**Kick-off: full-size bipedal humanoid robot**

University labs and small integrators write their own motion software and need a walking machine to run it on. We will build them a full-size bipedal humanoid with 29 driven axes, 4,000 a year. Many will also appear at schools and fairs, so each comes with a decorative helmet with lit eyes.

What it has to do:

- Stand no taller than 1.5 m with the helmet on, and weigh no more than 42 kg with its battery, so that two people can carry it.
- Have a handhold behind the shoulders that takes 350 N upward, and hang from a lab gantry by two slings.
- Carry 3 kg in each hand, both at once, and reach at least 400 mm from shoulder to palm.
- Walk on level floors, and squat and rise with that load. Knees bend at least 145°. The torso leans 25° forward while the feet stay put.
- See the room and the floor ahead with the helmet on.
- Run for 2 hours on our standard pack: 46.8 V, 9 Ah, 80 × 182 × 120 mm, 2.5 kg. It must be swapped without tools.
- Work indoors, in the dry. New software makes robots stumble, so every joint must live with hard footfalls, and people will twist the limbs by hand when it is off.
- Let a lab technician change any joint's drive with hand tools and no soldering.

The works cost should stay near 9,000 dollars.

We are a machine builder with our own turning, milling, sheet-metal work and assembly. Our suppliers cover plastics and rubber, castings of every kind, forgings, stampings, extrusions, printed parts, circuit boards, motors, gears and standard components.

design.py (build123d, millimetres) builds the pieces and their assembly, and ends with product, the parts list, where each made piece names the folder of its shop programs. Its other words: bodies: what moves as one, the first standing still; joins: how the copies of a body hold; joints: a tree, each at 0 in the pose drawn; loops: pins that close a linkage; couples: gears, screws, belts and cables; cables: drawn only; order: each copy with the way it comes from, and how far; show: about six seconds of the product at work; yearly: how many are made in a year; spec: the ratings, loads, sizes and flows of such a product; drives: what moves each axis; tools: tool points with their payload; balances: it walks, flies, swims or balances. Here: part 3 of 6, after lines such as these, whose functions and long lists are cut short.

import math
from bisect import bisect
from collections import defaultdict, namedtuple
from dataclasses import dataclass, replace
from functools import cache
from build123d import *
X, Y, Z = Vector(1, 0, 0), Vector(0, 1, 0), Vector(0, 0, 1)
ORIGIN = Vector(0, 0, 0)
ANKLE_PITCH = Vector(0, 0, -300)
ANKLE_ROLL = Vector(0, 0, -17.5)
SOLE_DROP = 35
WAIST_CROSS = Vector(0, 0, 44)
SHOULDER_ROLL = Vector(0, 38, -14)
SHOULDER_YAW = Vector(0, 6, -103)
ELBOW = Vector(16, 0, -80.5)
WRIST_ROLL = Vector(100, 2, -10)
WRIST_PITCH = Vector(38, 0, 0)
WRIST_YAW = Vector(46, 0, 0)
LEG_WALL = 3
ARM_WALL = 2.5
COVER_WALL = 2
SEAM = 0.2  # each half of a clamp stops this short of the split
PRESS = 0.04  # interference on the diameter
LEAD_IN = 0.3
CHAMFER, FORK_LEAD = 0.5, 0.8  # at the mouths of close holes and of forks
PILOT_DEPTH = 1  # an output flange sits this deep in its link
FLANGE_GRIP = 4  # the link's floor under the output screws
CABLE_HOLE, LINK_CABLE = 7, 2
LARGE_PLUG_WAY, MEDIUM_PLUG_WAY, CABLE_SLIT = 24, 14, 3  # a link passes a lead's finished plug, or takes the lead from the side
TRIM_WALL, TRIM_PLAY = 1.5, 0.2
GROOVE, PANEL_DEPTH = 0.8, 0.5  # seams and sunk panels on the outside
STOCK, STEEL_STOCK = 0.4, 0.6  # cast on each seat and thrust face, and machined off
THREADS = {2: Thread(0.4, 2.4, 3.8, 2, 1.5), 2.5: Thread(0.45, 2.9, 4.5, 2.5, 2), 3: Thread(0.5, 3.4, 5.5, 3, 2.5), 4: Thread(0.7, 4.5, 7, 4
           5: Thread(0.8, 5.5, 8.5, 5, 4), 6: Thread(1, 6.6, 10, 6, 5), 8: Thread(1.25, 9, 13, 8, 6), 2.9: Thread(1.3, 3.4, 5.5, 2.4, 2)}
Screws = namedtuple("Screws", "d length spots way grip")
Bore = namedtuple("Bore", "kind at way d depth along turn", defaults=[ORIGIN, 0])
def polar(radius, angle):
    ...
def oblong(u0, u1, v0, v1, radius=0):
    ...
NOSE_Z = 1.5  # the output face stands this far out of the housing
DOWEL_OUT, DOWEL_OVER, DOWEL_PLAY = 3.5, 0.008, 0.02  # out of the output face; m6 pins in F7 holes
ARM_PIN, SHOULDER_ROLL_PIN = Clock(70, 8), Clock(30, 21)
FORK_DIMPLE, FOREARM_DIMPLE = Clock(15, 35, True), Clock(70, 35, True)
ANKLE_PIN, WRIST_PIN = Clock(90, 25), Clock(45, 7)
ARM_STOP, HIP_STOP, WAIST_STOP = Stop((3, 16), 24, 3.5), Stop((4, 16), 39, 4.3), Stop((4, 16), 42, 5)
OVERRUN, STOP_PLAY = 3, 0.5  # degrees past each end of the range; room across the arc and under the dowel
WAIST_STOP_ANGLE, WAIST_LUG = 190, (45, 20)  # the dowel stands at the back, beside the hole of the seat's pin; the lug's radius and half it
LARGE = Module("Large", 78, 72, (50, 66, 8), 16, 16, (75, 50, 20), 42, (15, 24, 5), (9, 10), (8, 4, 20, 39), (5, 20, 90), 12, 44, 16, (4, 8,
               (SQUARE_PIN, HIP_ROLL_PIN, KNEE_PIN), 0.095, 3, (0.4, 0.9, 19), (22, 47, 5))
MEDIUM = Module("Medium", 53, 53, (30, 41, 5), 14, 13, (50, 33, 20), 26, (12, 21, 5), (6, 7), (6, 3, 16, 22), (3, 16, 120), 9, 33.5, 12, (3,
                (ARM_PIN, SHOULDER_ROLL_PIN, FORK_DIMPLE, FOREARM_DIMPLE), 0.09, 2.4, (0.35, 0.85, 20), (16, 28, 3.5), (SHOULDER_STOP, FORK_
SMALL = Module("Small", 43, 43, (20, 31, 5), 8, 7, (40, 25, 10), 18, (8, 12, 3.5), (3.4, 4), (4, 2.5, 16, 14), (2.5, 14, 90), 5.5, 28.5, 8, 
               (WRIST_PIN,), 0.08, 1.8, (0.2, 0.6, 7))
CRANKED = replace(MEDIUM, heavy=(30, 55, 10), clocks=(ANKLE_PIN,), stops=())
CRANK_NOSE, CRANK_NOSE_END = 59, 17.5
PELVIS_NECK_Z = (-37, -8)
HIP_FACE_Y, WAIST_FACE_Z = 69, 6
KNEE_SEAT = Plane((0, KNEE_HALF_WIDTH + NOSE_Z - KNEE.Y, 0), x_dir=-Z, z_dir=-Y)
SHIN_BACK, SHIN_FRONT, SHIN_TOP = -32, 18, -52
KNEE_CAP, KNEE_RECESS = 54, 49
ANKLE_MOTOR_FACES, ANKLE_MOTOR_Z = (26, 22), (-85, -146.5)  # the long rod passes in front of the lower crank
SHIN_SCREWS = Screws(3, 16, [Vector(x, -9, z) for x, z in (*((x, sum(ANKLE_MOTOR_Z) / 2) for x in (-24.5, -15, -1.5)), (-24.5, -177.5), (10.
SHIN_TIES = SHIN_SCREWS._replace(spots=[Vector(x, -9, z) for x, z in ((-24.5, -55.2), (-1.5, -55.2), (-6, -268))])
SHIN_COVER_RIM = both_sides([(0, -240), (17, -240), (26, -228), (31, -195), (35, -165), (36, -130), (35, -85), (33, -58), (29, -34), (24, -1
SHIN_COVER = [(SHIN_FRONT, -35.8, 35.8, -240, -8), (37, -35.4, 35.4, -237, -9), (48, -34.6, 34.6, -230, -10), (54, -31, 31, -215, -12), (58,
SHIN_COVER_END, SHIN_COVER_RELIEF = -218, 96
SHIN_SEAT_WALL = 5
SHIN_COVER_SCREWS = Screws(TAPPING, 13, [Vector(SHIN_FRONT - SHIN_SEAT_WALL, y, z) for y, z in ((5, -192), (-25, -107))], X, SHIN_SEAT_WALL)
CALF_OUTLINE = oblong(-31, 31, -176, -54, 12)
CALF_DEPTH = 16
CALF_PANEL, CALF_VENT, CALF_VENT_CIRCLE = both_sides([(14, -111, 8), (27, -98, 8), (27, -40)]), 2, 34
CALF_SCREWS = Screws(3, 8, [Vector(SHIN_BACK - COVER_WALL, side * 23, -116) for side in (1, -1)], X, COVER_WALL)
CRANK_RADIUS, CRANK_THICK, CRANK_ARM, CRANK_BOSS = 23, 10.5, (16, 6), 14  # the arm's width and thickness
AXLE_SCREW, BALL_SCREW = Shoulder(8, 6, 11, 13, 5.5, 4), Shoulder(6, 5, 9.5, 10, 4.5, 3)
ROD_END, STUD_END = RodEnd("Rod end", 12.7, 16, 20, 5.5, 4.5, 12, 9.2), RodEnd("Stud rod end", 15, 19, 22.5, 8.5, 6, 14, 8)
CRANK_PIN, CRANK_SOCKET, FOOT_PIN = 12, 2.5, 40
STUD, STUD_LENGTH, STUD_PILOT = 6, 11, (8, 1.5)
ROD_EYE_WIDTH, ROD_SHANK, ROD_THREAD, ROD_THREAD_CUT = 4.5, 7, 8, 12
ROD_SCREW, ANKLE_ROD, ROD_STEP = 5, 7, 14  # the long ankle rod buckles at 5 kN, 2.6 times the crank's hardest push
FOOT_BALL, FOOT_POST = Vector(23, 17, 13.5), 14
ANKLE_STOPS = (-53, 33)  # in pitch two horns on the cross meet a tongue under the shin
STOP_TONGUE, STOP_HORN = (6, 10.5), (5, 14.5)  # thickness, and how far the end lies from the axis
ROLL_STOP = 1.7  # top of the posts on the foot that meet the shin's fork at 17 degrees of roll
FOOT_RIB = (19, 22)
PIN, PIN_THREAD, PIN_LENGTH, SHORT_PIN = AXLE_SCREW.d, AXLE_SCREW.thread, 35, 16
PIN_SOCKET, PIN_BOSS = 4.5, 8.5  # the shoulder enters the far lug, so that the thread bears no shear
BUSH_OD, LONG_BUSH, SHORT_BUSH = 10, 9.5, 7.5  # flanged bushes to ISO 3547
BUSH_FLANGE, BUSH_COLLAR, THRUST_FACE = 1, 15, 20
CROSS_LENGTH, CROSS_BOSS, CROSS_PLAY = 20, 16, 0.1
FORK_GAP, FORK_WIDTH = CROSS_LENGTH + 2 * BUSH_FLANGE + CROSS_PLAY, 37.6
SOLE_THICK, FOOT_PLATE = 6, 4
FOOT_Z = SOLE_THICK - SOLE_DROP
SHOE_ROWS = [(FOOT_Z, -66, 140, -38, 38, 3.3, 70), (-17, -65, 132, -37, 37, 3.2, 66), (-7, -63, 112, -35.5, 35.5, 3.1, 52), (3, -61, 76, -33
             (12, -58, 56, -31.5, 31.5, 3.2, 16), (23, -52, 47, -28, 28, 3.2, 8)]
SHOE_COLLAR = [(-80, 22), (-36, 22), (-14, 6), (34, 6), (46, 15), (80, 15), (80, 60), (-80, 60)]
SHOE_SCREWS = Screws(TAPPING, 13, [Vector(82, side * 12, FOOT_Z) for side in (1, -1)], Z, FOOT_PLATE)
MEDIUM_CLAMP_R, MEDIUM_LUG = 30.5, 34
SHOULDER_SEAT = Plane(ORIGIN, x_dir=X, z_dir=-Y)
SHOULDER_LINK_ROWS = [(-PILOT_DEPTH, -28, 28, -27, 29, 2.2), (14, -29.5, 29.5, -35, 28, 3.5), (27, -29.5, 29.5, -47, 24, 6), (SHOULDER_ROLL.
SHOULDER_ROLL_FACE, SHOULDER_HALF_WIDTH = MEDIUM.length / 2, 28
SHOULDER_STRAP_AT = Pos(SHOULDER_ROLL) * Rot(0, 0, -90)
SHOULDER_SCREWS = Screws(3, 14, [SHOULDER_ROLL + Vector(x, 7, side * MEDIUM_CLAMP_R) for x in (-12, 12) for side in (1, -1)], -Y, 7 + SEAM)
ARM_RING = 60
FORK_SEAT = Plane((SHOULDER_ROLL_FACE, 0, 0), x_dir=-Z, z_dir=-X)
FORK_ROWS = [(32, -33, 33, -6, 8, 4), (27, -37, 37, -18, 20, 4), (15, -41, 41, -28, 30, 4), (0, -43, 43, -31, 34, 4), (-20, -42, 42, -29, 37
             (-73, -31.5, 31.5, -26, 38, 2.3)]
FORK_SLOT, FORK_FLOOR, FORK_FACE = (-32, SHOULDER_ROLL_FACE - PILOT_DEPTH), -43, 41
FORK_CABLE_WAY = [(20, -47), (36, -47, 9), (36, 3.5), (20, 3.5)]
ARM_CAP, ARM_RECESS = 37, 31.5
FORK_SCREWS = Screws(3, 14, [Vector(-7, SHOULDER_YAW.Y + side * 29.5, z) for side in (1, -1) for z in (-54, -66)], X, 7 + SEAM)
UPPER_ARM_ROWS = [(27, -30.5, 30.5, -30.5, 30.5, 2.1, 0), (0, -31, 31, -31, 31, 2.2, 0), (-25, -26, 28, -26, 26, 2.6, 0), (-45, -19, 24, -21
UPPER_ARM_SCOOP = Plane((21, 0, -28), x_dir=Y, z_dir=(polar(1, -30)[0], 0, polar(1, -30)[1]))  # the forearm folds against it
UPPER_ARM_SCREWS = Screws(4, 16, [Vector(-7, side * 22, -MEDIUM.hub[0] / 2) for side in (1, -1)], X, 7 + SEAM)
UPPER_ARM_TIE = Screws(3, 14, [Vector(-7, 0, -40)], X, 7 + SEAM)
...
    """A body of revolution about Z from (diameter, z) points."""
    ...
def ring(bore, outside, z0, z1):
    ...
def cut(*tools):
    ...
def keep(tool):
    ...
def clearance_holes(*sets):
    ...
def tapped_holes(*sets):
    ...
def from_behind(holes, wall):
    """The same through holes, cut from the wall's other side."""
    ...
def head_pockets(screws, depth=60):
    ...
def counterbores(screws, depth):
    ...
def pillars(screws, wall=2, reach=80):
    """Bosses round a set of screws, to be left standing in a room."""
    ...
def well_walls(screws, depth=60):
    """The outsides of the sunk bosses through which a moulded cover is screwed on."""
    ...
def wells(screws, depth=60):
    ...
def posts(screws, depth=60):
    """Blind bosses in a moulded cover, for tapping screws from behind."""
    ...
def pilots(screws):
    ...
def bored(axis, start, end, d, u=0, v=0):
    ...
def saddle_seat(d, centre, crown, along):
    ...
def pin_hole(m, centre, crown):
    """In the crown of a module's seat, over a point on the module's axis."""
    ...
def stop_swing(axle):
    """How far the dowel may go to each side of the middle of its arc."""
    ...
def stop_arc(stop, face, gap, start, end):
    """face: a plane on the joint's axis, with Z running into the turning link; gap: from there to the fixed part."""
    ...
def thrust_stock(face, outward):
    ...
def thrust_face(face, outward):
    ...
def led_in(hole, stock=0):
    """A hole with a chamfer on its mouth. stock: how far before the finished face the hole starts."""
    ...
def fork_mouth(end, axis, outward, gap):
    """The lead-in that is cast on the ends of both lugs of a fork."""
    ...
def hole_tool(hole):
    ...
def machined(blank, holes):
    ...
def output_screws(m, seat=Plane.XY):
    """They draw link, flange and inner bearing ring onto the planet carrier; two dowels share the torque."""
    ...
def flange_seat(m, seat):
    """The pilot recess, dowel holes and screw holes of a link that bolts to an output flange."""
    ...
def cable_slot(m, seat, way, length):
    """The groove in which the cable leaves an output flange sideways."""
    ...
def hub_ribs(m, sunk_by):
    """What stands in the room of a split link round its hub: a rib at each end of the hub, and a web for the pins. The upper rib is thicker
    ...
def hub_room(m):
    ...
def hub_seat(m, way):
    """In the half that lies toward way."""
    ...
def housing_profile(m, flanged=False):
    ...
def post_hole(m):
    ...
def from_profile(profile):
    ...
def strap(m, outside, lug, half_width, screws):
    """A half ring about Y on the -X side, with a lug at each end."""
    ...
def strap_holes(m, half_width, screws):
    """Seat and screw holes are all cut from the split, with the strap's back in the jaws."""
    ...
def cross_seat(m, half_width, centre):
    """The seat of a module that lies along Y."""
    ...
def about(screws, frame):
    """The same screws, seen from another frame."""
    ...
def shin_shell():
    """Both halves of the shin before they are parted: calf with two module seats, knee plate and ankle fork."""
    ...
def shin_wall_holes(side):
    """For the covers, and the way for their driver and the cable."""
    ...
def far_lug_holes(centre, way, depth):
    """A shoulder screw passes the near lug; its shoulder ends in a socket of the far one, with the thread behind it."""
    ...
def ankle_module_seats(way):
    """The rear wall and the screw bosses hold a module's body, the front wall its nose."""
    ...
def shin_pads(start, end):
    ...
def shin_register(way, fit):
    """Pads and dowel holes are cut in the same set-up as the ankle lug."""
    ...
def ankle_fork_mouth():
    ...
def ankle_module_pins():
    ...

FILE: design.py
def shin_cable_slit():
    """From the upper module's seat to the cable's hole in the rear wall."""
    way = SHIN_COVER_SCREWS.spots[1]
    return slab("y", 0, -way.Y, SHIN_BACK, SHIN_BACK + SHIN_SEAT_WALL, way.Z - CABLE_SLIT / 2, way.Z + CABLE_SLIT / 2)


@cache
def outer_shin_casting():
    with BuildPart() as half:
        add(shin_shell(), clean=False)
        keep(slab("y", SEAM, 60, -60, 60, -330, 60))
        add([rod(pin.at + Y * 1.2, Y, 8, 5) for pin in ankle_module_pins()], clean=False)
        add([thrust_stock(ANKLE_PITCH + Y * (FORK_GAP / 2), -Y), *shin_pads(SEAM - STOCK, SEAM)], clean=False)
        cut(ankle_fork_mouth(), shin_cable_slit(), hole_tool(Bore("chamfer", ANKLE_PITCH + Y * (FORK_WIDTH / 2), -Y, PIN, FORK_LEAD)))
    return half.part


def outer_shin_holes():
    lug = ANKLE_PITCH + Y * (FORK_GAP / 2)
    return (flange_seat(LARGE, KNEE_SEAT) + tapped_holes(SHIN_SCREWS, SHIN_TIES) + shin_wall_holes(1) + ankle_module_seats(Y) + ankle_module_pins()
            + shin_register(Y, -DOWEL_PLAY) + [thrust_face(lug, -Y), Bore("ream", lug, Y, PIN, (FORK_WIDTH - FORK_GAP) / 2)])


@cache
def make_left_outer_shin():
    return machined(outer_shin_casting(), outer_shin_holes())


@cache
def inner_shin_casting():
    with BuildPart() as half:
        add(shin_shell(), clean=False)
        keep(slab("y", -SEAM, -60, -60, 60, -330, 60))
        add(rod(ANKLE_PITCH - Y * (FORK_WIDTH / 2), -Y, 13, PIN_BOSS), clean=False)  # boss over the shoulder screw's thread
        add([thrust_stock(ANKLE_PITCH - Y * (FORK_GAP / 2), Y), *shin_pads(STOCK - SEAM, -SEAM)], clean=False)
        cut(ankle_fork_mouth())
        cut(*head_pockets(SHIN_SCREWS), *head_pockets(SHIN_TIES), *(slab("y", p.Y, -60, p.X - 3.25, p.X + 3.25, p.Z, SHIN_TOP + 1) for p in SHIN_TIES.spots[:2]))
    return half.part


def inner_shin_holes():
    socket, tap = far_lug_holes(ANKLE_PITCH, -Y, 14)
    return (clearance_holes(SHIN_SCREWS, SHIN_TIES) + shin_wall_holes(-1) + ankle_module_seats(-Y) + shin_register(-Y, DOWEL_PLAY)
            + [thrust_face(ANKLE_PITCH - Y * (FORK_GAP / 2), Y), *led_in(socket, 1), tap])


@cache
def make_left_inner_shin():
    return machined(inner_shin_casting(), inner_shin_holes())


def shin_cover_reliefs():
    return [disc("y", -90, 90, SHIN_COVER_RELIEF), prism("y", -90, 90, [(0, SHIN_COVER_END - 3), (90, SHIN_COVER_END + 12), (90, -280), (0, -280)])]


@cache
def make_left_shin_cover():
    with BuildPart() as cover:
        add(cushion("x", SHIN_COVER_RIM, SHIN_COVER))
        cut(cushion("x", SHIN_COVER_RIM, SHIN_COVER, COVER_WALL).cut(*posts(SHIN_COVER_SCREWS)))
        cut(*shin_cover_reliefs(), *pilots(SHIN_COVER_SCREWS))
    return cover.part


def make_calf_cover():
    """A tray over the backs of the two ankle modules, with a round, vented panel behind each."""
    back = SHIN_BACK - CALF_DEPTH
    with BuildPart() as cover:
        add(drafted("x", SHIN_BACK, back, CALF_OUTLINE))
        cut(drafted("x", SHIN_BACK, back + COVER_WALL, inset(CALF_OUTLINE, COVER_WALL)).cut(*well_walls(CALF_SCREWS)))
        cut(*wells(CALF_SCREWS), *(rod((back + 0.6, 0, z), -X, 44, 1, 30) for z in ANKLE_MOTOR_Z))
        cut(drafted("x", back + 0.3, back - 1, CALF_PANEL, -30))
        with BuildSketch(*(Plane((back, 0, z), x_dir=Y, z_dir=X) for z in ANKLE_MOTOR_Z)):
            with PolarLocations(CALF_VENT_CIRCLE / 2, 6):
                Circle(CALF_VENT / 2)
        extrude(amount=COVER_WALL + 1, mode=Mode.SUBTRACT)
    return cover.part


def trim_cap(outside, recess, rise, depth=4.5):
    """A crowned stick-on cap; its spigot centres it in the recess over a ring of screws."""
    w, spigot = TRIM_WALL, recess - TRIM_PLAY
    return turned([(0, rise), (0.5 * outside, rise - 0.1), (outside - 3, w), (outside, 0), (spigot, 0), (spigot - 0.1, 0.5 - depth), (spigot - 0.8, -depth),
                   (spigot - 3.2, -depth), (spigot - 3.4, 0.2), (0, rise - w)])


def grommet(hole, wall):
    """A split rubber bush that lines a cable's hole."""
    return turned([(0.6 * hole, -wall), (hole - 1, -wall), (hole + 2 * PRESS, 0.5 - wall), (hole + 2 * PRESS, 0), (1.1 * hole, 0), (1.1 * hole, 0.6), (0.9 * hole, 0.6), (0.6 * hole, -1)])


def make_shin_grommet():
    return grommet(CABLE_HOLE, SHIN_SEAT_WALL)


def make_neck_grommet():
    return grommet(CABLE_HOLE, TORSO_WALL)


def make_waist_grommet():
    return grommet(2 * CABLE_HOLE, FLANGE_GRIP)


def make_knee_cap():
    return trim_cap(KNEE_CAP, KNEE_RECESS, 2)


@cache
def crank_casting():
    with BuildPart() as crank:
        with BuildSketch(Plane.XY.offset(PILOT_DEPTH)):
            Circle(MEDIUM.flange / 2 + 2)
        extrude(amount=-PILOT_DEPTH - FLANGE_GRIP)
        with BuildSketch(Plane.XY.offset(PILOT_DEPTH)):
            SlotCenterPoint((CRANK_RADIUS / 2, 0), (CRANK_RADIUS, 0), CRANK_ARM[0])
            Circle(MEDIUM.flange / 2 + 2)
            Rectangle(MEDIUM.bolts[3] / 2, 2 * CRANK_RADIUS, mode=Mode.SUBTRACT)
            split(bisect_by=Plane.YZ)
        extrude(amount=-PILOT_DEPTH - CRANK_ARM[1])
        add(disc("z", 0, -CRANK_THICK - STOCK, CRANK_BOSS, CRANK_RADIUS))
        cut(disc("z", -10, 10, 12), *head_pockets(output_screws(CRANKED)))
    return crank.part


def crank_holes():
    seat = Vector(CRANK_RADIUS, 0, -CRANK_THICK)
    return flange_seat(MEDIUM, Plane.XY) + [thrust_face(seat, -Z), Bore("bore", seat, Z, BALL_SCREW.d, CRANK_SOCKET),
                                            Bore("tap", seat + Z * CRANK_SOCKET, Z, BALL_SCREW.thread, CRANK_THICK + PILOT_DEPTH - 1)]


def make_crank():
    return machined(crank_casting(), crank_holes())


def rod_end(end):
    """The ball's centre is the origin, its bore runs along Z and the shank along X."""
    root, floor = end.eye / 2 - 1.2, end.length - ROD_THREAD - 2
    with BuildPart() as eye:
        Cylinder(end.eye / 2, ROD_EYE_WIDTH)
        add(Plane.YZ * turned([(0, root), (ROD_EYE_WIDTH - 0.3, root), (ROD_SHANK, floor), (ROD_SHANK, end.length), (ROD_SCREW, end.length), (ROD_SCREW, floor), (0, floor)]))
        Sphere(end.ball / 2 + 0.03, mode=Mode.SUBTRACT)
    return eye.part


def collared_ball(end):
    throat = -math.sqrt(end.ball ** 2 - end.throat ** 2) / 2 + 0.1
    with BuildPart() as ball:
        Sphere(end.ball / 2)
        add(turned([(0, 0), (0, -end.neck), (end.seat, -end.neck), (end.seat, 0.5 - end.neck), (end.throat, throat), (end.throat, 0)]))
        keep(disc("z", -end.neck, end.short, end.eye))
    return ball.part


def make_rod_end():
    return rod_end(ROD_END)


def make_stud_rod_end():
    return rod_end(STUD_END)


def make_rod_end_ball():
    with BuildPart() as ball:
        add(collared_ball(ROD_END))
        Hole(BALL_SCREW.d / 2)
    return ball.part


def make_stud_rod_end_ball():
    """A key in the ball screws its stud home."""
    seat, (pilot, depth) = -STUD_END.neck, STUD_PILOT
    with BuildPart() as ball:
        add(collared_ball(STUD_END))
        add(turned([(0, seat), (pilot - DOWEL_PLAY, seat), (pilot - DOWEL_PLAY, seat - depth + LEAD_IN), (pilot - 2 * LEAD_IN, seat - depth), (STUD, seat - depth),
                    (STUD, seat - STUD_LENGTH), (0, seat - STUD_LENGTH)]))
        with BuildSketch(Plane.XY.offset(STUD_END.short)):
            RegularPolygon(THREADS[STUD].key / 2, 6, major_radius=False)
        extrude(amount=-4, mode=Mode.SUBTRACT)
    return ball.part


def nut(height):
    """M5."""
    with BuildPart() as part:
        with BuildSketch():
            RegularPolygon(4, 6, major_radius=False)
            Circle(2.5, mode=Mode.SUBTRACT)
        extrude(amount=height)
    return part.part


def make_lock_nut():
    """ISO 4035."""
    return nut(2.5)


def make_stop_nut():
    """ISO 7040, with a nylon ring."""
    with BuildPart() as part:
        add([nut(4.7), turned([(5, 4.7), (7.5, 4.7), (7.5, 5.6), (6.4, 6.2), (5, 6.2)])])
    return part.part


def rod_length(centres, far=ROD_END):
    return centres - ROD_END.length - far.length + 2 * ROD_THREAD


def push_rod(centres):
    """M5 at both ends."""
    return disc("z", 0, -rod_length(centres, STUD_END), ROD_SCREW)


def ankle_rod_end():
    return [(ROD_SCREW - 1, 0), (ROD_SCREW, -0.5), (ROD_SCREW, -ROD_STEP), (ANKLE_ROD, -ROD_STEP - 2)]


def ankle_rod(centres):
    """A thicker bar, turned down to M5 at both ends."""
    end, length = ankle_rod_end(), rod_length(centres)
    return turned([(0, 0), *end, *((d, -length - z) for d, z in reversed(end)), (0, -length)])


def shoulder_screw(length, size=AXLE_SCREW):
    """ISO 7379."""
    d, tip = size.d - 0.03, -length - size.run
    with BuildPart() as screw:
        add(turned([(0, tip), (size.thread - 2 * CHAMFER, tip), (size.thread, tip + CHAMFER), (size.thread, -length), (d - LEAD_IN, -length), (d, LEAD_IN - length), (d, 0),
                    (size.head, 0), (size.head, size.high), (0, size.high)]))
        with BuildSketch(Plane.XY.offset(size.high)):
            RegularPolygon(size.key / 2, 6, major_radius=False)
        extrude(amount=-0.6 * size.high, mode=Mode.SUBTRACT)
    return screw.part


def bush(length):
    """The underside of its flange is the origin."""
    bore, end = PIN + 0.05, BUSH_FLANGE - length
    return turned([(bore, end), (BUSH_OD - 0.4, end), (BUSH_OD + PRESS, end + 0.6), (BUSH_OD + PRESS, 0), (BUSH_COLLAR, 0), (BUSH_COLLAR, BUSH_FLANGE), (bore, BUSH_FLANGE)])


def bush_seat(face, outward):
    return [thrust_face(face, outward), Bore("chamfer", face, -outward, BUSH_OD, CHAMFER)]


def ankle_cross_ends():
    return [(centre + way * (CROSS_LENGTH / 2), way) for centre, axis in ((ORIGIN, Y), (ANKLE_ROLL, X)) for way in (axis, -axis)]


@cache
def ankle_cross_casting():
    half = CROSS_LENGTH / 2 + STEEL_STOCK
    with BuildPart() as cross:
        add(slab("y", -half, half, -CROSS_BOSS / 2, CROSS_BOSS / 2, -CROSS_BOSS / 2, CROSS_BOSS / 2, 7))
        add(disc("x", -half, half, CROSS_BOSS, 0, ANKLE_ROLL.Z))
        add(slab("z", 0, ANKLE_ROLL.Z, -6, 6, -6, 6))
        for angle, side in zip(ANKLE_STOPS, (1, -1)):
            near, far = side * STOP_TONGUE[0] / 2, side * (STOP_TONGUE[0] / 2 + STOP_HORN[0])
            add(Rot(0, -angle, 0) * prism("y", -6, 6, [(near, 0), (far - side, 0), (far, STOP_HORN[1], 3), (near, STOP_HORN[1])]))
    return cross.part


def ankle_cross_holes():
    return [hole for end in ankle_cross_ends() for hole in bush_seat(*end)] + [Bore("ream", face, -way, BUSH_OD, CROSS_LENGTH + STEEL_STOCK) for face, way in ankle_cross_ends()[::2]]


def make_ankle_cross():
    return machined(ankle_cross_casting(), ankle_cross_holes())


def footprint(z0, z1, less, draft=0):
    _, x0, x1, y0, y1, full, widest = SHOE_ROWS[0]
    return Solid.make_loft([section("z", z, x0 + d, x1 - d, y0 + d, y1 - d, full, widest) for z, d in ((z0, less + draft), (z1, less))])


@cache
def foot_casting():
    """A ribbed plate with the roll fork, its two stops, and the post that the two rods pull on."""
    top, near, far, ball = FOOT_Z + FOOT_PLATE, FORK_GAP / 2 - STOCK, FORK_WIDTH / 2, FOOT_BALL
    lug, post, r = CROSS_BOSS / 2, ball.Y - ROD_END.neck + STOCK, FOOT_POST / 2
    with BuildPart() as foot:
        add(footprint(FOOT_Z, top, COVER_WALL + 2.5) & slab("z", FOOT_Z, top, -70, 124, -40, 40, 36))
        cut(slab("z", top - 1.5, top, -70, -40, -16, 16))  # room for the boring head
        add([prism("x", side * near, side * far, [(-lug, top), (lug, top), (lug, lug, lug - 0.1), (-lug, lug, lug - 0.1)]) for side in (1, -1)])
        cut(fork_mouth(Z * lug, X, Z, FORK_GAP))
        add(prism("y", -post, post, [(ball.X - r, top), (ball.X + r, top), (ball.X + r, ball.Z + r, r - 0.1), (ball.X - r, ball.Z + r, r - 0.1)]))
        add(mirrored_pair(prism("y", *FOOT_RIB, [(-48, top), (112, top), (40, top + 11), (-25, top + 11)])))
        add(mirrored_pair(prism("y", FOOT_RIB[0], FOOT_RIB[1] + 2, [(-9, top), (9, top), (5, ROLL_STOP), (-5, ROLL_STOP)])))
        add(prism("y", -2, 2, [(ball.X, top), (110, top), (ball.X + r, -4), (ball.X, -4)]))
        add([slab("x", side * (near + 2), side * (far - 2), -20, 20, top, top + 9) for side in (1, -1)])
    return foot.part


def foot_holes():
    """One shoulder screw passes both rods' balls and the post between them."""
    seat = FOOT_BALL - Y * ROD_END.neck
    return [*led_in(Bore("ream", X * (-FORK_WIDTH / 2), X, PIN, (FORK_WIDTH - FORK_GAP) / 2 + STOCK)), *far_lug_holes(ORIGIN, X, 13), *clearance_holes(SHOE_SCREWS),
            thrust_face(seat, Y), *led_in(Bore("ream", seat, -Y, BALL_SCREW.d, 2 * seat.Y + STOCK)), thrust_face(flipped(seat, -1), -Y),
            Bore("gap", Z * (CROSS_BOSS / 2), -Z, FORK_GAP, CROSS_BOSS, Y * CROSS_BOSS)]


def make_foot():
    return machined(foot_casting(), foot_holes())


def make_shoe():
    with BuildPart() as shoe:
        add(limb("z", SHOE_ROWS, count=16))
        cut(limb("z", SHOE_ROWS, COVER_WALL, 16).cut(*posts(SHOE_SCREWS)))
        cut(prism("y", -70, 70, SHOE_COLLAR), *pilots(SHOE_SCREWS))
    return shoe.part


def make_sole():
    with BuildPart() as sole:
        add(footprint(-SOLE_DROP, FOOT_Z, 0, 1.5))
        cut(*(rod(p, -Z, 7, SOLE_THICK, 2) for p in SHOE_SCREWS.spots))
        cut(*(drafted("z", -SOLE_DROP, 1.2 - SOLE_DROP, oblong(x - 2, x + 2, -22, 22, 1.5), 10) for x in (-30, -10, 10, 30, 50, 70, 110)))  # tread
    return sole.part


# ---------------------------------------------------------------- arms

@cache
def shoulder_link_casting():
    """From the pitch flange to the saddle of the roll module."""
    with BuildPart() as link:
        add(limb("y", SHOULDER_LINK_ROWS, count=8))
        cut(disc("x", -40, 40, MEDIUM.od - 2 * STOCK, SHOULDER_ROLL.Y, SHOULDER_ROLL.Z))
        cut(slab("x", -40, 40, FLANGE_GRIP, 24, -2.5, 2.5, 2))  # cable channel
    return link.part


def arm_stop_arc(seat, middle, axle):
    """In the face round an output flange's seat; middle: the way from the axis to the arc's middle."""
    face = Plane(seat.from_local_coords(Z * PILOT_DEPTH), x_dir=middle, z_dir=-seat.z_dir)
    return stop_arc(ARM_STOP, face, NOSE_Z - PILOT_DEPTH, -stop_swing(axle), stop_swing(axle))


def shoulder_link_pins():
    """One for each arm."""
    return [pin_hole(MEDIUM, SHOULDER_ROLL + X * (side * (SHOULDER_ROLL_FACE - SHOULDER_ROLL_PIN.z)), -Y) for side in (1, -1)]


def shoulder_link_holes():
    return ([Bore("pocket", Y * SHOULDER_ROLL.Y, -Y, ARM_RECESS - 2.5, SHOULDER_ROLL.Y - FLANGE_GRIP), Bore("drill", ORIGIN, Y, MEDIUM_PLUG_WAY, FLANGE_GRIP + 0.2)]
            + flange_seat(MEDIUM, SHOULDER_SEAT) + [arm_stop_arc(SHOULDER_SEAT, -Z, ARM_AXES[0])]
            + tapped_holes(SHOULDER_SCREWS) + shoulder_link_pins() + [saddle_seat(MEDIUM.od, SHOULDER_ROLL, -Y, X * ARM_RING)])


def make_shoulder_link():
    return machined(shoulder_link_casting(), shoulder_link_holes())


@cache
def shoulder_strap_casting():
    return strap(MEDIUM, ARM_RING, MEDIUM_LUG, SHOULDER_HALF_WIDTH, about(SHOULDER_SCREWS, SHOULDER_STRAP_AT))


def shoulder_strap_holes():
    return strap_holes(MEDIUM, SHOULDER_HALF_WIDTH, about(SHOULDER_SCREWS, SHOULDER_STRAP_AT))


def make_shoulder_strap():
    return machined(shoulder_strap_casting(), shoulder_strap_holes())


@cache
def fork_body():
    """Two cheeks beside the roll module, and below them the seat of the yaw module. The front cheek carries the arm, the rear one guards the cap."""
    with BuildPart() as body:
        add(limb("z", FORK_ROWS, count=16))
        add([slab("x", -11, 13, *sorted((SHOULDER_YAW.Y + side * 24, SHOULDER_YAW.Y + side * 33.5)), -71, -49, 3) for side in (1, -1)], clean=False)  # clamp lugs
        cut(slab("y", -60, 60, *FORK_SLOT, FORK_FLOOR, 60, 2), disc("z", -80, FORK_FLOOR + 1, MEDIUM.od - 2 * STOCK, 0, SHOULDER_YAW.Y))
    return body.part


def fork_seat():
    return bored("z", FORK_ROWS[-1][0] - 0.5, FORK_FLOOR + 0.5, MEDIUM.od, 0, SHOULDER_YAW.Y)


def set_screw_hole(centre, outward, outside):
    """Over a point on a module's axis, through a wall that ends at the radius outside."""
    return Bore("tap", centre + outward * outside, -outward, SET_SCREW, outside - MEDIUM.od / 2 + 2)


def fork_cable_way():
    return prism("y", -MEDIUM.cable, MEDIUM.cable, FORK_CABLE_WAY)


@cache
def front_fork_casting():
    with BuildPart() as half:
        add(fork_body(), clean=False)
        keep(slab("x", SEAM, FORK_FACE, -60, 60, -90, 60))
        cut(disc("x", SHOULDER_ROLL_FACE + FLANGE_GRIP, 50, ARM_RECESS), fork_cable_way())
    return half.part


def front_fork_holes():
    return flange_seat(MEDIUM, FORK_SEAT) + tapped_holes(FORK_SCREWS) + [set_screw_hole(SHOULDER_YAW + Z * FORK_DIMPLE.z, X, 33.5), fork_seat()]


@cache
def make_left_front_fork():
    return machined(front_fork_casting(), front_fork_holes())


@cache
def rear_fork_casting():
    with BuildPart() as half:
        add(fork_body(), clean=False)
        keep(slab("x", -SEAM, -60, -60, 60, -90, 60))
        cut(disc("x", 0, FORK_SLOT[0] - 6, 42))
        cut(sunk(Plane.YZ * ring(ARM_RECESS, ARM_RECESS + 2 * GROOVE, -50, -30), limb("z", FORK_ROWS, count=16), X))
        cut(*(slab("x", p.X, -60, *sorted((p.Y - math.copysign(3, p.Y), 2 * p.Y)), p.Z - 3, p.Z + 3, 2.9) for p in FORK_SCREWS.spots))
    return half.part


def rear_fork_holes():
    return clearance_holes(FORK_SCREWS) + [fork_seat()]


@cache
def make_left_rear_fork():
    return machined(rear_fork_casting(), rear_fork_holes())


def upper_arm_cable_holes():
    return mirrored_pair(disc("y", 12, 40, CABLE_HOLE, 0, UPPER_ARM_CABLE_Z))


def upper_arm_stop_room(depth):
    """Over the hub's upper rib, so that the halves close past the dowel. The block that stays at the back is the stop."""
    r = (ARM_STOP.dowel[0] + STOP_PLAY) / 2
    half = polar(ARM_STOP.radius, stop_swing(ARM_AXES[2]))[1] - r
    with BuildPart() as room:
        with BuildSketch() as plan:
            Circle(ARM_STOP.radius + r)
            Rectangle(MEDIUM.od, 2 * half, align=(Align.MAX, Align.CENTER), mode=Mode.SUBTRACT)
            fillet(plan.vertices().group_by(Axis.X)[0], r)
        extrude(amount=-depth)
    return room.part


@cache
def upper_arm_shell():
    """A sleeve round the yaw module, the seat of its hub, and the neck above the elbow."""
    cheeks = mirrored_pair(slab("x", -50, 50, UPPER_ARM_SCREWS.spots[0].Y - 6, 50, 1 - MEDIUM.hub[0], -1))
    sunk_by = ARM_STOP.out + STOP_PLAY - NOSE_Z
    room = limb("z", UPPER_ARM_ROWS, ARM_WALL).cut(UPPER_ARM_SCOOP * slab("z", -ARM_WALL, 30, -50, 50, -50, 28), *hub_ribs(MEDIUM, sunk_by), *cheeks,
                                                   disc("z", ELBOW.Z + MEDIUM_LUG + 3, -90, 90), *pillars(UPPER_ARM_TIE, 1.5),
                                                   slab("x", -50, 50, -4.8, 4.8, -50, UPPER_ARM_TIE.spots[0].Z + 1))
    with BuildPart() as shell:
        add(limb("z", UPPER_ARM_ROWS))
        cut(*room.solids(), UPPER_ARM_SCOOP * slab("z", 0, 30, -50, 50, -50, 50))
        cut(hub_room(MEDIUM), upper_arm_stop_room(sunk_by), *upper_arm_cable_holes())
    return shell.part


@cache
def upper_arm_back_casting():
    x, z, w, r = ELBOW.X - SEAM, ELBOW.Z, ELBOW_HALF_WIDTH, ARM_RING / 2
    with BuildPart() as back:
        add(upper_arm_shell(), clean=False)
        keep(slab("x", -SEAM, -60, -60, 60, -90, 60))
        saddle = disc("y", -w, w, 2 * r, ELBOW.X, z).fuse(prism("y", -w, w, [(x - 14, z - MEDIUM_LUG, 4), (x + 5, z - MEDIUM_LUG), (x + 5, z + MEDIUM_LUG), (-4, z + MEDIUM_LUG), (-4, z), (x - 14, z)]))
        add(saddle & slab("x", x, -60, -60, 60, -130, 0), clean=False)
        cut(disc("y", -40, 40, MEDIUM.od - 2 * STOCK, ELBOW.X, z), *head_pockets(UPPER_ARM_SCREWS), *head_pockets(UPPER_ARM_TIE))
    return back.part


def elbow_pins():
    """One for each arm."""
    return [pin_hole(MEDIUM, ELBOW + Y * (side * (ELBOW_SEAT.origin.Y - ARM_PIN.z)), -X) for side in (1, -1)]


def upper_arm_back_holes():
    return clearance_holes(UPPER_ARM_SCREWS, UPPER_ARM_TIE) + tapped_holes(ELBOW_SCREWS) + elbow_pins() + hub_seat(MEDIUM, -X) + [cross_seat(MEDIUM, ELBOW_HALF_WIDTH, ELBOW)]


def make_upper_arm_back():
    return machined(upper_arm_back_casting(), upper_arm_back_holes())


@cache
def upper_arm_front_casting():
    with BuildPart() as front:
        add(upper_arm_shell(), clean=False)
        keep(slab("x", SEAM, 60, -60, 60, ELBOW.Z + MEDIUM_LUG + 2 * SEAM, 60))
    return front.part


def upper_arm_front_holes():
    return tapped_holes(UPPER_ARM_SCREWS, UPPER_ARM_TIE) + hub_seat(MEDIUM, X)

def make_upper_arm_front():
    return machined(upper_arm_front_casting(), upper_arm_front_holes())


@cache
def elbow_strap_casting():
    return strap(MEDIUM, ARM_RING, MEDIUM_LUG, ELBOW_HALF_WIDTH, about(ELBOW_SCREWS, ELBOW_STRAP_AT))


def elbow_strap_holes():
    return strap_holes(MEDIUM, ELBOW_HALF_WIDTH, about(ELBOW_SCREWS, ELBOW_STRAP_AT))


def make_elbow_strap():
    return machined(elbow_strap_casting(), elbow_strap_holes())


def make_arm_pad():
    with BuildPart() as pad:
        with BuildSketch():
            RectangleRounded(*ARM_PAD)
        extrude(amount=ARM_PAD_THICK)
    return pad.part


def make_elbow_pad():
    with BuildPart() as pad:
        add(disc("y", -PAD_WIDTH, PAD_WIDTH, ARM_RING + 2 * PAD_THICK))
        keep(drafted("x", -15, -40, oblong(-PAD_WIDTH / 2, PAD_WIDTH / 2, -20, 15, 3), 2))
        cut(disc("y", -PAD_WIDTH, PAD_WIDTH, ARM_RING))
    return pad.part


def forearm_cable_slot():
    return cable_slot(MEDIUM, ELBOW_SEAT, X, 50) & slab("x", -50, FOREARM_SLEEVE[0], -50, 50, -50, 50)


@cache
def forearm_casting():
    """A plate on the elbow flange and a slit sleeve round the wrist roll module."""
    y, z = WRIST_ROLL.Y, WRIST_ROLL.Z
    with BuildPart() as forearm:
        add(cushion("y", FOREARM_RIM, FOREARM_PLATE, count=2))
        add(prism("y", y, FOREARM_PLATE[0][0], [(FOREARM_SLEEVE[0], 0), (50, 0), (50, 11.5), (FOREARM_SLEEVE[0], 17)]))  # fills the gap under the plate's upper edge
        add([disc("x", *FOREARM_SLEEVE, ARM_RING, y, z), slab("x", 46, FOREARM_SLEEVE[1], y - 36.5, y - 20, z - 6, z + 7, 2)], clean=False)
        keep(slab("y", -50, FOREARM_PLATE[1][0], -50, 80, -50, 50))
        cut(disc("x", FOREARM_SLEEVE[0], 80, MEDIUM.od - 2 * STOCK, y, z), slab("x", 30, 80, -50, y, z - FOREARM_SLIT / 2, z + FOREARM_SLIT / 2))
        cut(disc("y", ELBOW_SEAT.origin.Y + FLANGE_GRIP, 50, ARM_RECESS), forearm_cable_slot())
    return forearm.part


def forearm_holes():
    sleeve = [set_screw_hole(WRIST_ROLL - X * FOREARM_DIMPLE.z, Z, ARM_RING / 2), bored("x", FOREARM_SLEEVE[1] + 0.5, FOREARM_SLEEVE[0], MEDIUM.od, WRIST_ROLL.Y, WRIST_ROLL.Z)]
    return flange_seat(MEDIUM, ELBOW_SEAT) + clearance_holes(FOREARM_SCREWS._replace(grip=5)) + tapped_holes(FOREARM_SCREWS._replace(length=14)) + sleeve


def make_set_screw():
    """ISO 4027; its point is the origin."""
    with BuildPart() as screw:
        add(turned([(0, 0), (SET_SCREW_POINT, 0), (SET_SCREW, SET_SCREW_CONE), (SET_SCREW, SET_SCREW), (0, SET_SCREW)]))
        with BuildSketch(Plane.XY.offset(SET_SCREW)):
            RegularPolygon(1, 6, major_radius=False)
        extrude(amount=-1.5, mode=Mode.SUBTRACT)
    return screw.part


@cache
def make_left_forearm():
    return machined(forearm_casting(), forearm_holes())


@cache
def make_left_elbow_cover():
    seat, d = Plane((0, FOREARM_PLATE[1][0], 0), z_dir=Y), ARM_RECESS - TRIM_PLAY
    with BuildPart() as cover:
        add(cushion("y", FOREARM_RIM, ELBOW_COVER))
        cut(cushion("y", FOREARM_RIM, ELBOW_COVER, TRIM_WALL))
        add(seat * turned([(d + 2.2, 5), (d + 2, 0), (d, 0), (d - 0.18, -4), (d - 0.8, -4.5), (d - 3.4, -4.5), (d - 3.7, 5)]), clean=False)
    return cover.part


def make_shoulder_cap():
    return trim_cap(ARM_CAP, ARM_RECESS, 3)


@cache
def wrist_bracket_casting():
    """A round base and one ear. One joins the roll flange to the pitch flange, another the yaw flange to the hand."""
    x, inner = WRIST_PITCH.X, WRIST_FACE - PILOT_DEPTH
    ear = prism("y", inner, 40, [(0, -WRIST_EAR), (x + WRIST_EAR, -WRIST_EAR, WRIST_EAR - 0.1), (x + WRIST_EAR, WRIST_EAR, WRIST_EAR - 0.1), (0, WRIST_EAR)])
    with BuildPart() as bracket:
        add(limb("x", WRIST_BRACKET_ROWS, count=7))
        keep(ear.fuse(prism("z", -40, 40, [(-5, -40), (FLANGE_GRIP, -40), (FLANGE_GRIP, inner - 4), (FLANGE_GRIP + 4, inner), (FLANGE_GRIP + 4, 40), (-5, 40)])))
        add(WRIST_CAP_SEAT * disc("z", -FLANGE_GRIP, 0, WRIST_CAP), clean=False)
        cut(disc("y", WRIST_FACE + FLANGE_GRIP, 40, WRIST_RECESS, x), slab("y", inner - 4, WRIST_FACE + 2.5, FLANGE_GRIP + 1, x + 3, -1.8, 1.8))
        cut(prism("y", inner, inner + WRIST_PLUG_THICK + 2 * TRIM_PLAY, inset(WRIST_PLUG, -2 * TRIM_PLAY)))
    return bracket.part


def wrist_bracket_holes():
    return (flange_seat(MEDIUM, WRIST_BASE_SEAT) + [Bore("drill", ORIGIN, X, 12, FLANGE_GRIP + 0.2), arm_stop_arc(WRIST_BASE_SEAT, -Y, ARM_AXES[4])]
            + flange_seat(SMALL, WRIST_EAR_SEAT))


def make_wrist_bracket():
    return machined(wrist_bracket_casting(), wrist_bracket_holes())


def make_wrist_cap():
    return trim_cap(WRIST_CAP, WRIST_RECESS, 1.8, 2)


def make_wrist_plug():
    floor = WRIST_FACE - PILOT_DEPTH + WRIST_PLUG_THICK + 2 * TRIM_PLAY
    return prism("y", floor - WRIST_PLUG_THICK, floor, WRIST_PLUG)


@cache
def wrist_block_casting():
    """Two saddles at right angles, for the pitch and the yaw module."""
    w = WRIST_HALF_WIDTH
    end = prism("y", -w, w, [(SEAM, -WRIST_LUG), (10, -WRIST_LUG, 6), (21, -w), (WRIST_YAW.X / 2, -w), (WRIST_YAW.X / 2, w), (21, w), (10, WRIST_LUG, 6), (SEAM, WRIST_LUG)])
    seat, core = disc("y", -40, 40, SMALL.od - 2 * STOCK), WRIST_FACE - WRIST_PIN.z - SMALL.pin[0]
    with BuildPart() as block:
        add([end, WRIST_FLIP * end])
        cut(seat, WRIST_FLIP * seat, slab("x", 0, WRIST_YAW.X, -core, core, -core, core, 4))
    return block.part


def wrist_block_pins():
    """For the yaw module, and for the pitch module of each arm."""
    off = WRIST_FACE - WRIST_PIN.z
    return [pin_hole(SMALL, WRIST_YAW + Z * off, -X), *(pin_hole(SMALL, Y * (side * off), X) for side in (1, -1))]


def wrist_block_holes():
    seats = [saddle_seat(SMALL.od, centre, crown, axis * (2 * WRIST_HALF_WIDTH + 1)) for centre, crown, axis in ((ORIGIN, X, Y), (WRIST_YAW, -X, Z))]
    return tapped_holes(WRIST_SCREWS, about(WRIST_SCREWS, WRIST_FLIP.inverse())) + wrist_block_pins() + seats


def make_wrist_block():
    return machined(wrist_block_casting(), wrist_block_holes())


@cache
def wrist_strap_casting():
    return strap(SMALL, WRIST_RING, WRIST_LUG, WRIST_HALF_WIDTH, WRIST_SCREWS)


def wrist_strap_holes():
    return strap_holes(SMALL, WRIST_HALF_WIDTH, WRIST_SCREWS)


def make_wrist_strap():
    return machined(wrist_strap_casting(), wrist_strap_holes())


@cache
def hand_core_casting():
    """A pilot disc and a blade that stiffens the palm"""
    with BuildPart() as core:
        add(rod((WRIST_PITCH.X, 0, 0), X, MEDIUM.flange - 0.2, 10, -2))
        add(drafted("x", HAND_X + 8, 104, oblong(-3.5, 3.5, -15, 15, 2), 1))
    return core.part


def hand_core_holes():
    return tapped_holes(HAND_SCREWS)


def make_hand_core():
    return machined(hand_core_casting(), hand_core_holes())


def finger_rows(z, share):
    """Sections along the curl that all four fingers follow, closed by a round tip."""
    line = even([(x, y, 0, 0, 0) for x, y in FINGER_LINE], 51)[:round(50 * share) + 1]
    rows = []
    for k, girth in ((0, 1), (12, 1), (24, 0.98), (-9, 0.92), (-4, 0.7), (-2, 0.3)):
        (x, y, *_), (next_x, next_y, *_) = line[k], line[k + 1]
        r = girth * FINGER / 2
        wide = r * math.hypot(1, (next_y - y) / (next_x - x))
        rows.append((x, y - wide, y + wide, z - r, z + r, 2.2))
    return rows


@cache
def make_left_hand():
    with BuildPart() as hand:
        add(limb("x", PALM_ROWS))
        add([limb("x", THUMB_ROWS), *(limb("x", finger_rows(*finger)) for finger in FINGERS)], clean=False)
        cut(hand_core_casting())
    return hand.part


# ---------------------------------------------------------------- waist, torso and head

def waist_stop_lug():
    """On the skirt, opposite the dowel in the pelvis; each of its ends is hollowed to fit the dowel."""
    (outside, half), inside, meets = WAIST_LUG, YOKE_SKIRT / 2 - 1, 180 - stop_swing(WAIST_AXES[0])
    with BuildPart() as lug:
        with BuildSketch(Plane.XZ.rotated((0, 0, -half))):
            with Locations((inside, PELVIS_NECK_Z[1] + 1)):
                Rectangle(outside - inside, WAIST_STOP.out, align=(Align.MIN, Align.MIN))
        revolve(axis=Axis.Z, revolution_arc=2 * half)
        cut(*(disc("z", PELVIS_NECK_Z[1], 0, WAIST_STOP.dowel[0] + STOP_PLAY, *polar(WAIST_STOP.radius, side * meets)) for side in (1, -1)))
    return Rot(0, 0, WAIST_STOP_ANGLE - 180) * lug.part


@cache
def waist_yoke_casting():
    """A cup on the yaw flange, with the lugs of the roll axis and a post for each rod."""
    floor, top, seat, y = WAIST_FACE_Z + FLANGE_GRIP, WAIST_CROSS.Z, WAIST_BALL.X + STUD_END.neck - STOCK, WAIST_BALL.Y
    with BuildPart() as yoke:
        add(limb("z", YOKE_ROWS))
        cut(limb("z", YOKE_ROWS, LEG_WALL))
        add(turned([(2 * CABLE_HOLE, floor), (YOKE_SKIRT - 2, floor), (YOKE_SKIRT, floor - 1), (YOKE_SKIRT, PELVIS_NECK_Z[1] + 1), (LARGE.nose + 1.5, PELVIS_NECK_Z[1] + 1),
                    (LARGE.nose + 1.5, WAIST_FACE_Z - PILOT_DEPTH), (2 * CABLE_HOLE, WAIST_FACE_Z - PILOT_DEPTH)]), clean=False)
        add(waist_stop_lug(), clean=False)
        add([prism("x", side * (YOKE_LUG[0] - STOCK), side * YOKE_LUG[1], [(-8, floor), (8, floor), (8, top + 8, 7), (-8, top + 8, 7)]) for side in (1, -1)], clean=False)
        cut(fork_mouth(WAIST_CROSS + Z * (CROSS_BOSS / 2), X, Z, 2 * YOKE_LUG[0] - FORK_LEAD))
        r, root, brim, front, blend = STUD_END.seat / 2, YOKE_POST / 2, YOKE_ROWS[-1][0] - 0.5, seat + STOCK + STUD_LENGTH, YOKE_POST_FILLET
        crown = WAIST_BALL.Z + r
        add(mirrored_pair(limb("z", YOKE_ROWS, LEG_WALL / 2) & slab("z", floor, brim, -50, front, y - root, 60)), clean=False)
        face = prism("x", seat - blend, front, [(y - root, brim), (y + root, brim), (y + r - 1, crown, r), (y - r + 1, crown, r)])
        flank = prism("y", 0, 60, [(seat - blend - 1, brim - 1), (front, brim - 1), (front, crown - 5), (front - 3.5, crown), (seat, crown), (seat, brim - 0.1, blend), (seat - blend - 1, brim - 0.1)])
        add(mirrored_pair(face & flank), clean=False)
    return yoke.part


def stud_seat(face):
    pilot, depth = STUD_PILOT
    return [thrust_face(face, -X)._replace(d=STUD_END.seat + 3), Bore("bore", face, X, pilot, depth + 0.2), Bore("tap", face + X * (depth + 0.2), X, STUD, STUD_LENGTH)]


def waist_yoke_holes():
    return (flange_seat(LARGE, WAIST_SEAT) + [Bore("ream", WAIST_CROSS - way * YOKE_LUG[1], way, BUSH_OD, YOKE_LUG[1] - YOKE_LUG[0] + STOCK) for way in (X, -X)]
            + [hole for side in (1, -1) for hole in stud_seat(flipped(WAIST_BALL, side) + X * STUD_END.neck)]
            + [Bore("gap", WAIST_CROSS + Z * (CROSS_BOSS / 2), -Z, 2 * YOKE_LUG[0], CROSS_BOSS, Y * CROSS_BOSS)]
            + [hole for screws in YOKE_SCREWS for hole in counterbores(screws, 2) + tapped_holes(screws)])


def make_waist_yoke():
    return machined(waist_yoke_casting(), waist_yoke_holes())


@cache
def waist_cross_casting():
    r, end, half = CROSS_BOSS / 2, WAIST_CROSS_LENGTH / 2 + STEEL_STOCK, WAIST_CROSS_WIDTH / 2 + STEEL_STOCK
    with BuildPart() as cross:
        add(slab("x", -end, end, -r, r, -r, r, 5))
        chamfer(cross.faces().filter_by(Axis.X).edges(), STEEL_STOCK + CHAMFER)
        add(disc("y", -half, half, CROSS_BOSS - 1))
    return cross.part


def waist_cross_holes():
    """The pitch bushes' bore, and for each roll trunnion a socket that takes its bending, with the thread behind it."""
    holes = [Bore("ream", Y * (WAIST_CROSS_WIDTH / 2), -Y, BUSH_OD, WAIST_CROSS_WIDTH + STEEL_STOCK), *(hole for way in (Y, -Y) for hole in bush_seat(way * (WAIST_CROSS_WIDTH / 2), way))]
    for way in (X, -X):
        end = way * (WAIST_CROSS_LENGTH / 2)
        holes += [thrust_face(end, way), *led_in(Bore("bore", end, -way, PIN, TRUNNION_SOCKET)), Bore("tap", end - way * TRUNNION_SOCKET, -way, PIN_THREAD, 12.5)]
    return holes


def make_waist_cross():
    return machined(waist_cross_casting(), waist_cross_holes())


def make_waist_axle():
    d, c = PIN - PITCH_PIN_PLAY, CHAMFER
    return turned([(0, 0), (d - 2 * c, 0), (d, 2 * c), (d, PITCH_PIN - 2 * c), (d - 2 * c, PITCH_PIN), (0, PITCH_PIN)])


def mirrored_pair(solid):
    return [solid, solid.mirror(Plane.XZ)]


def waist_bolts():
    return [(u * WAIST_BOLTS / 2, v * WAIST_BOLTS / 2) for u in (1, -1) for v in (1, -1)]


def waist_motor_screws(side):
    return Screws(3, 12, [Vector(FLANGE_GRIP, side * WAIST_MOTOR.Y + y, WAIST_MOTOR.Z + z) for y, z in waist_bolts()], -X, FLANGE_GRIP)


def waist_housing_holes():
    back = FLANGE_GRIP - WAIST_MOTOR.X
    return [Bore("square", Z * back, -Z, WAIST_FLATS, FLANGE_GRIP + SEAM), *clearance_holes(Screws(3, 12, [Vector(*p, back) for p in waist_bolts()], -Z, FLANGE_GRIP)), post_hole(CRANKED)]


def make_waist_housing():
    """An ankle housing with a square flange behind its nose."""
    return machined(from_profile(housing_profile(CRANKED, flanged=True)), waist_housing_holes())


def torso_half(side, web_end, deep, bosses):
    """What the front (1) and the back (-1) of the frame share: outer band, web, battery bay, shoulder seats, and the floor with the ears of the pitch axis."""
    near, web, far, floor, inner = side * SEAM, side * (TORSO_HALF_DEPTH - TORSO_WALL), side * TORSO_HALF_DEPTH, TORSO_FLOOR, TORSO_PILLAR[0]
    bay_top, bay_end, bay_side = BATTERY_Z + BATTERY[2] + BAY_PLAY[1], BATTERY_Y - BATTERY[1] - SOCKET_FLANGE - SOCKET_PLAY * (side > 0), BATTERY[0] / 2 + BAY_PLAY[0]
    ribs = [slab("x", web, far, -120, 120, web_end, 300), slab("x", near, far, -120, 120, BATTERY_Z - TORSO_WALL, BATTERY_Z),
            slab("x", side * 30, far, -120, 120, bay_top, bay_top + TORSO_WALL), slab("x", side * SOCKET_RIB, far, bay_end - TORSO_WALL, bay_end, BATTERY_Z, bay_top + 1),
            *mirrored_pair(SHOULDER_FRAME * slab("x", near, far, -7, 0, -36, 40)), *mirrored_pair(SHOULDER_FRAME * slab("x", near, far, -50, -46, -29, 60)), *pillars(TORSO_SCREWS),
            *(slab("x", near, far, y - 5, y + 5, TORSO_TOP - 19, TORSO_TOP) for y in (-42, 42)), *bosses]
    with BuildPart() as half:
        add(prism("x", near, far, TORSO_OUTLINE))
        cut(*prism("x", near, far, inset(TORSO_OUTLINE, TORSO_WALL)).cut(*ribs).solids(), slab("x", 0, far, -57, 57, -5, 5))
        add(mirrored_pair(prism("y", *WAIST_EAR, [(near, -12.5), (side * 8, -12.5), (side * 8, -4), (side * 11, 4), (side * 11, 14), (side * 15, floor), (near, floor)])))
        add(mirrored_pair(slab("x", near, deep, inner, 120, floor, floor + TORSO_WALL) & prism("x", near, far, inset(TORSO_OUTLINE, 1))))
        add([slab("x", near, deep, -inner, inner, floor + TORSO_WALL, floor + 2 * TORSO_WALL), *mirrored_pair(slab("x", near, deep, *TORSO_PILLAR, floor, BATTERY_Z - 1))])
        add(mirrored_pair(thrust_stock(Y * WAIST_EAR[0], -Y) & slab("x", near, far, 0, 50, -50, 50)))
        cut(disc("y", -30, 30, PIN - 2 * STOCK), *mirrored_pair(SHOULDER_FRAME * disc("y", -MEDIUM.length - 1, 5, MEDIUM.od - 2 * STOCK)))
        cut(slab("z", BATTERY_Z - TORSO_WALL, BATTERY_Z, -LATCH_HALF_WIDTH - 1, LATCH_HALF_WIDTH + 1, LATCH_CATCHES[0] - 12, LATCH_CATCHES[0] + 0.5))
        cut(*mirrored_pair(SHOULDER_FRAME * disc("y", -NOSE_Z, 5, ARM_RING + 2)), slab("y", 90, 120, -bay_side, bay_side, BATTERY_Z, bay_top))
        cut(disc("z", TORSO_TOP - 10, TORSO_TOP + 1, 24))
    return half.part


def torso_seats(side):
    """Milled from the split: the shoulder modules' saddles, the grooves that clamp the pitch pin, and the ears' thrust faces."""
    way, length = X * side, MEDIUM.length - 6
    middle, axis = point(SHOULDER_FRAME, Y * (-length / 2)), direction(SHOULDER_FRAME, Y)
    return [*(saddle_seat(MEDIUM.od, flipped(middle, hand), way, flipped(axis, hand) * length) for hand in (1, -1)),
            saddle_seat(PIN, ORIGIN, way, Y * (2 * WAIST_EAR[1] + PIN + 2)), Bore("gap", ORIGIN, way, 2 * WAIST_EAR[0], CROSS_BOSS / 2, Z * CROSS_BOSS)]


@cache
def front_frame_casting():
    eyes = [slab("x", SEAM, TORSO_HALF_DEPTH, p.Y - 8, p.Y + 8, p.Z - EYE_SHANK, TORSO_TOP) for p in LIFTING_EYES]
    with BuildPart() as frame:
        add(torso_half(1, BATTERY_Z - 14, 36, eyes))
        add(mirrored_pair(slab("x", 36, TORSO_HALF_DEPTH, *TORSO_PILLAR, BATTERY_Z - 14, BATTERY_Z)))
        cut(slab("z", TORSO_FLOOR, TORSO_FLOOR + 10, -10, 19, -7, 7, 3))  # cable way
        cut(*head_pockets(EAR_SCREWS))
        cut(*(slab("x", 35, 50, y - 18, y + 18, 100, 190, 10) for y in (-52, 58)), slab("x", 35, 50, -18, 18, 220, 262, 8))
        cut(*(disc("x", 30, 50, MEDIUM.od + 0.6, side * WAIST_MOTOR.Y, WAIST_MOTOR.Z) for side in (1, -1)))
    return frame.part


def neck_taps(side):
    return tapped_holes(NECK_SCREWS._replace(spots=[p for p in NECK_SCREWS.spots if p.X * side > 0], length=14))


def front_frame_holes():
    return (tapped_holes(TORSO_SCREWS) + from_behind(clearance_holes(EAR_SCREWS), EAR_SCREWS.grip - 2 * SEAM) + clearance_holes(CHEST_COVER_SCREWS) + neck_taps(1)
            + [hole for p in LIFTING_EYES for hole in (Bore("pocket", p + Z * 4, -Z, EYE_COLLAR + 1, 4), Bore("tap", p, -Z, EYE_THREAD, EYE_SHANK + 2))] + torso_seats(1))


def make_front_frame():
    return machined(front_frame_casting(), front_frame_holes())


def shoulder_pitch_pins():
    return [pin_hole(MEDIUM, flipped(point(SHOULDER_FRAME, Y * -ARM_PIN.z), side), -X) for side in (1, -1)]


def crank_room():
    """What the left crank sweeps; its two straight edges are the stops."""
    half, (low, high), (x, y, z) = CRANK_ARM[0] / 2, CRANK_STOPS, WAIST_MOTOR + X * (NOSE_Z - STOCK)
    lower, upper = Vector(*polar(half, low - 90)), Vector(*polar(half, high + 90))
    corners = [lower, lower + polar(34, low), Vector(*polar(64, (low + high) / 2)), upper + polar(34, high), upper]
    return prism("x", x + STOCK, -40, [(y - p.X, z + p.Y) for p in corners]).fuse(disc("x", x + STOCK, -40, MEDIUM.flange + 6, y, z))


@cache
def back_frame_casting():
    back, (_, y, z), floor = -TORSO_HALF_DEPTH, WAIST_MOTOR, WAIST_MOTOR.X + NOSE_Z
    (boss, reach), under_bay = HANDLE_BOSS, slab("z", 0, BATTERY_Z, back, 10, 0, 120)
    bosses = [disc("x", back, back + 12 if p.Z > BATTERY_Z else BULKHEAD[1], BACK_COVER_SCREWS.d + 6, p.Y, p.Z) for p in BACK_COVER_SCREWS.spots]
    bosses += [slab("x", back, back + reach, p.Y - boss / 2, p.Y + boss / 2, p.Z - boss / 2, TORSO_TOP + boss, boss / 2 - 0.1) for p in HANDLE_FEET]
    bosses += [rod(pin.at, -X, 8, 30) for pin in shoulder_pitch_pins()]
    bulkhead = prism("x", *BULKHEAD, [(WAIST_EAR[0], TORSO_FLOOR), (74.5, TORSO_FLOOR), (98, 70), (98, BATTERY_Z - 1), (WAIST_EAR[0], BATTERY_Z - 1)])
    cup = (disc("x", floor - 4.5, STOCK, CRANK_NOSE + 4, y, z) & under_bay).cut(crank_room())
    with BuildPart() as frame:
        add(torso_half(-1, BATTERY_Z - TORSO_WALL, BULKHEAD[0], bosses))
        add([*mirrored_pair(bulkhead), *mirrored_pair(cup), *(disc("x", BULKHEAD[0], STOCK, 7, p.Y, p.Z) for side in (1, -1) for p in waist_motor_screws(side).spots)])
        cut(*mirrored_pair(disc("x", floor, 1, CRANK_NOSE - 2 * STOCK, y, z)), *mirrored_pair(slab("x", floor, back, *CRANK_NOTCH, BATTERY_Z - TORSO_WALL, BATTERY_Z)))
        add([disc("x", back, p.X + s.grip, s.d + 4, p.Y, p.Z) for s in (BOARD_SCREWS, COMPUTER_SCREWS, FAN_SCREWS, RESISTOR_SCREWS) for p in s.spots])
        cut(slab("x", -35, -50, -30, 30, 244, 268, 8), slab("x", -35, -50, -98, -86, 150, 190, 5))
        cut(*head_pockets(TORSO_SCREWS))
    return frame.part


def waist_motor_seat(side):
    """The face for a module's flange, and the bore for its nose."""
    centre = Vector(0, side * WAIST_MOTOR.Y, WAIST_MOTOR.Z)
    return [thrust_face(centre, X)._replace(d=WAIST_FLANGE + 2), Bore("pocket", centre, -X, CRANK_NOSE + 0.1, STOCK - WAIST_MOTOR.X - NOSE_Z)]


def handle_socket(foot):
    return [*led_in(Bore("bore", foot, X, PIN, HANDLE_SOCKET)), Bore("tap", foot + X * HANDLE_SOCKET, X, PIN_THREAD, HANDLE_BOSS[1] - HANDLE_SOCKET - 1.5)]


def back_frame_holes():
    return (clearance_holes(TORSO_SCREWS) + tapped_holes(waist_motor_screws(1), waist_motor_screws(-1))
            + tapped_holes(EAR_SCREWS, BACK_COVER_SCREWS, *(s._replace(length=s.grip + 7) for s in (BOARD_SCREWS, COMPUTER_SCREWS, FAN_SCREWS, RESISTOR_SCREWS)))
            + neck_taps(-1) + shoulder_pitch_pins() + torso_seats(-1)
            + [Bore("drill", Vector(NECK_SOCKET.X, NECK_SOCKET.Y, TORSO_TOP), -Z, CABLE_HOLE, TORSO_WALL + 0.2)]
            + waist_motor_seat(1) + waist_motor_seat(-1) + [hole for foot in HANDLE_FEET for hole in handle_socket(foot)])


def make_back_frame():
    return machined(back_frame_casting(), back_frame_holes())

def chest_port():
    """The speaker's sound leaves by it."""
    return rod((TORSO_HALF_DEPTH, 0, CHEST_PORT_Z), X, CHEST_PORT - 1, 70, 1)


def make_chest_cover():
    outside = cushion("x", TORSO_RIM, CHEST_COVER, count=22)
    with BuildPart() as cover:
        add(outside)
        cut(cushion("x", TORSO_RIM, CHEST_COVER, COVER_WALL + 0.5, 22).cut(*posts(CHEST_COVER_SCREWS)))
        cut(*pilots(CHEST_COVER_SCREWS), sunk(rod((TORSO_HALF_DEPTH + 10, 0, CHEST_PORT_Z), X, CHEST_PORT_RING - 1, 30, 2), outside, -X))
        cut(chest_port())
    return cover.part


def back_cover_windows():
    return [rod(p - X * 3, -X, HANDLE_POST + 1, 40, 1.5) for p in HANDLE_FEET]


def make_back_cover():
    outside = cushion("x", TORSO_RIM, BACK_COVER)
    with BuildPart() as cover:
        add(outside)
        cut(cushion("x", TORSO_RIM, BACK_COVER, COVER_WALL + 0.5).cut(*well_walls(BACK_COVER_SCREWS)))
        cut(*wells(BACK_COVER_SCREWS), *back_cover_windows())
        cut(*(sunk(oval, outside, X) for oval in mirrored_pair(drafted("x", -TORSO_HALF_DEPTH - 4, -80, BACK_OVAL, -1))))
        cut(sunk(drafted("x", -64, -80, BACK_FACET, -10), outside, X))
    return cover.part
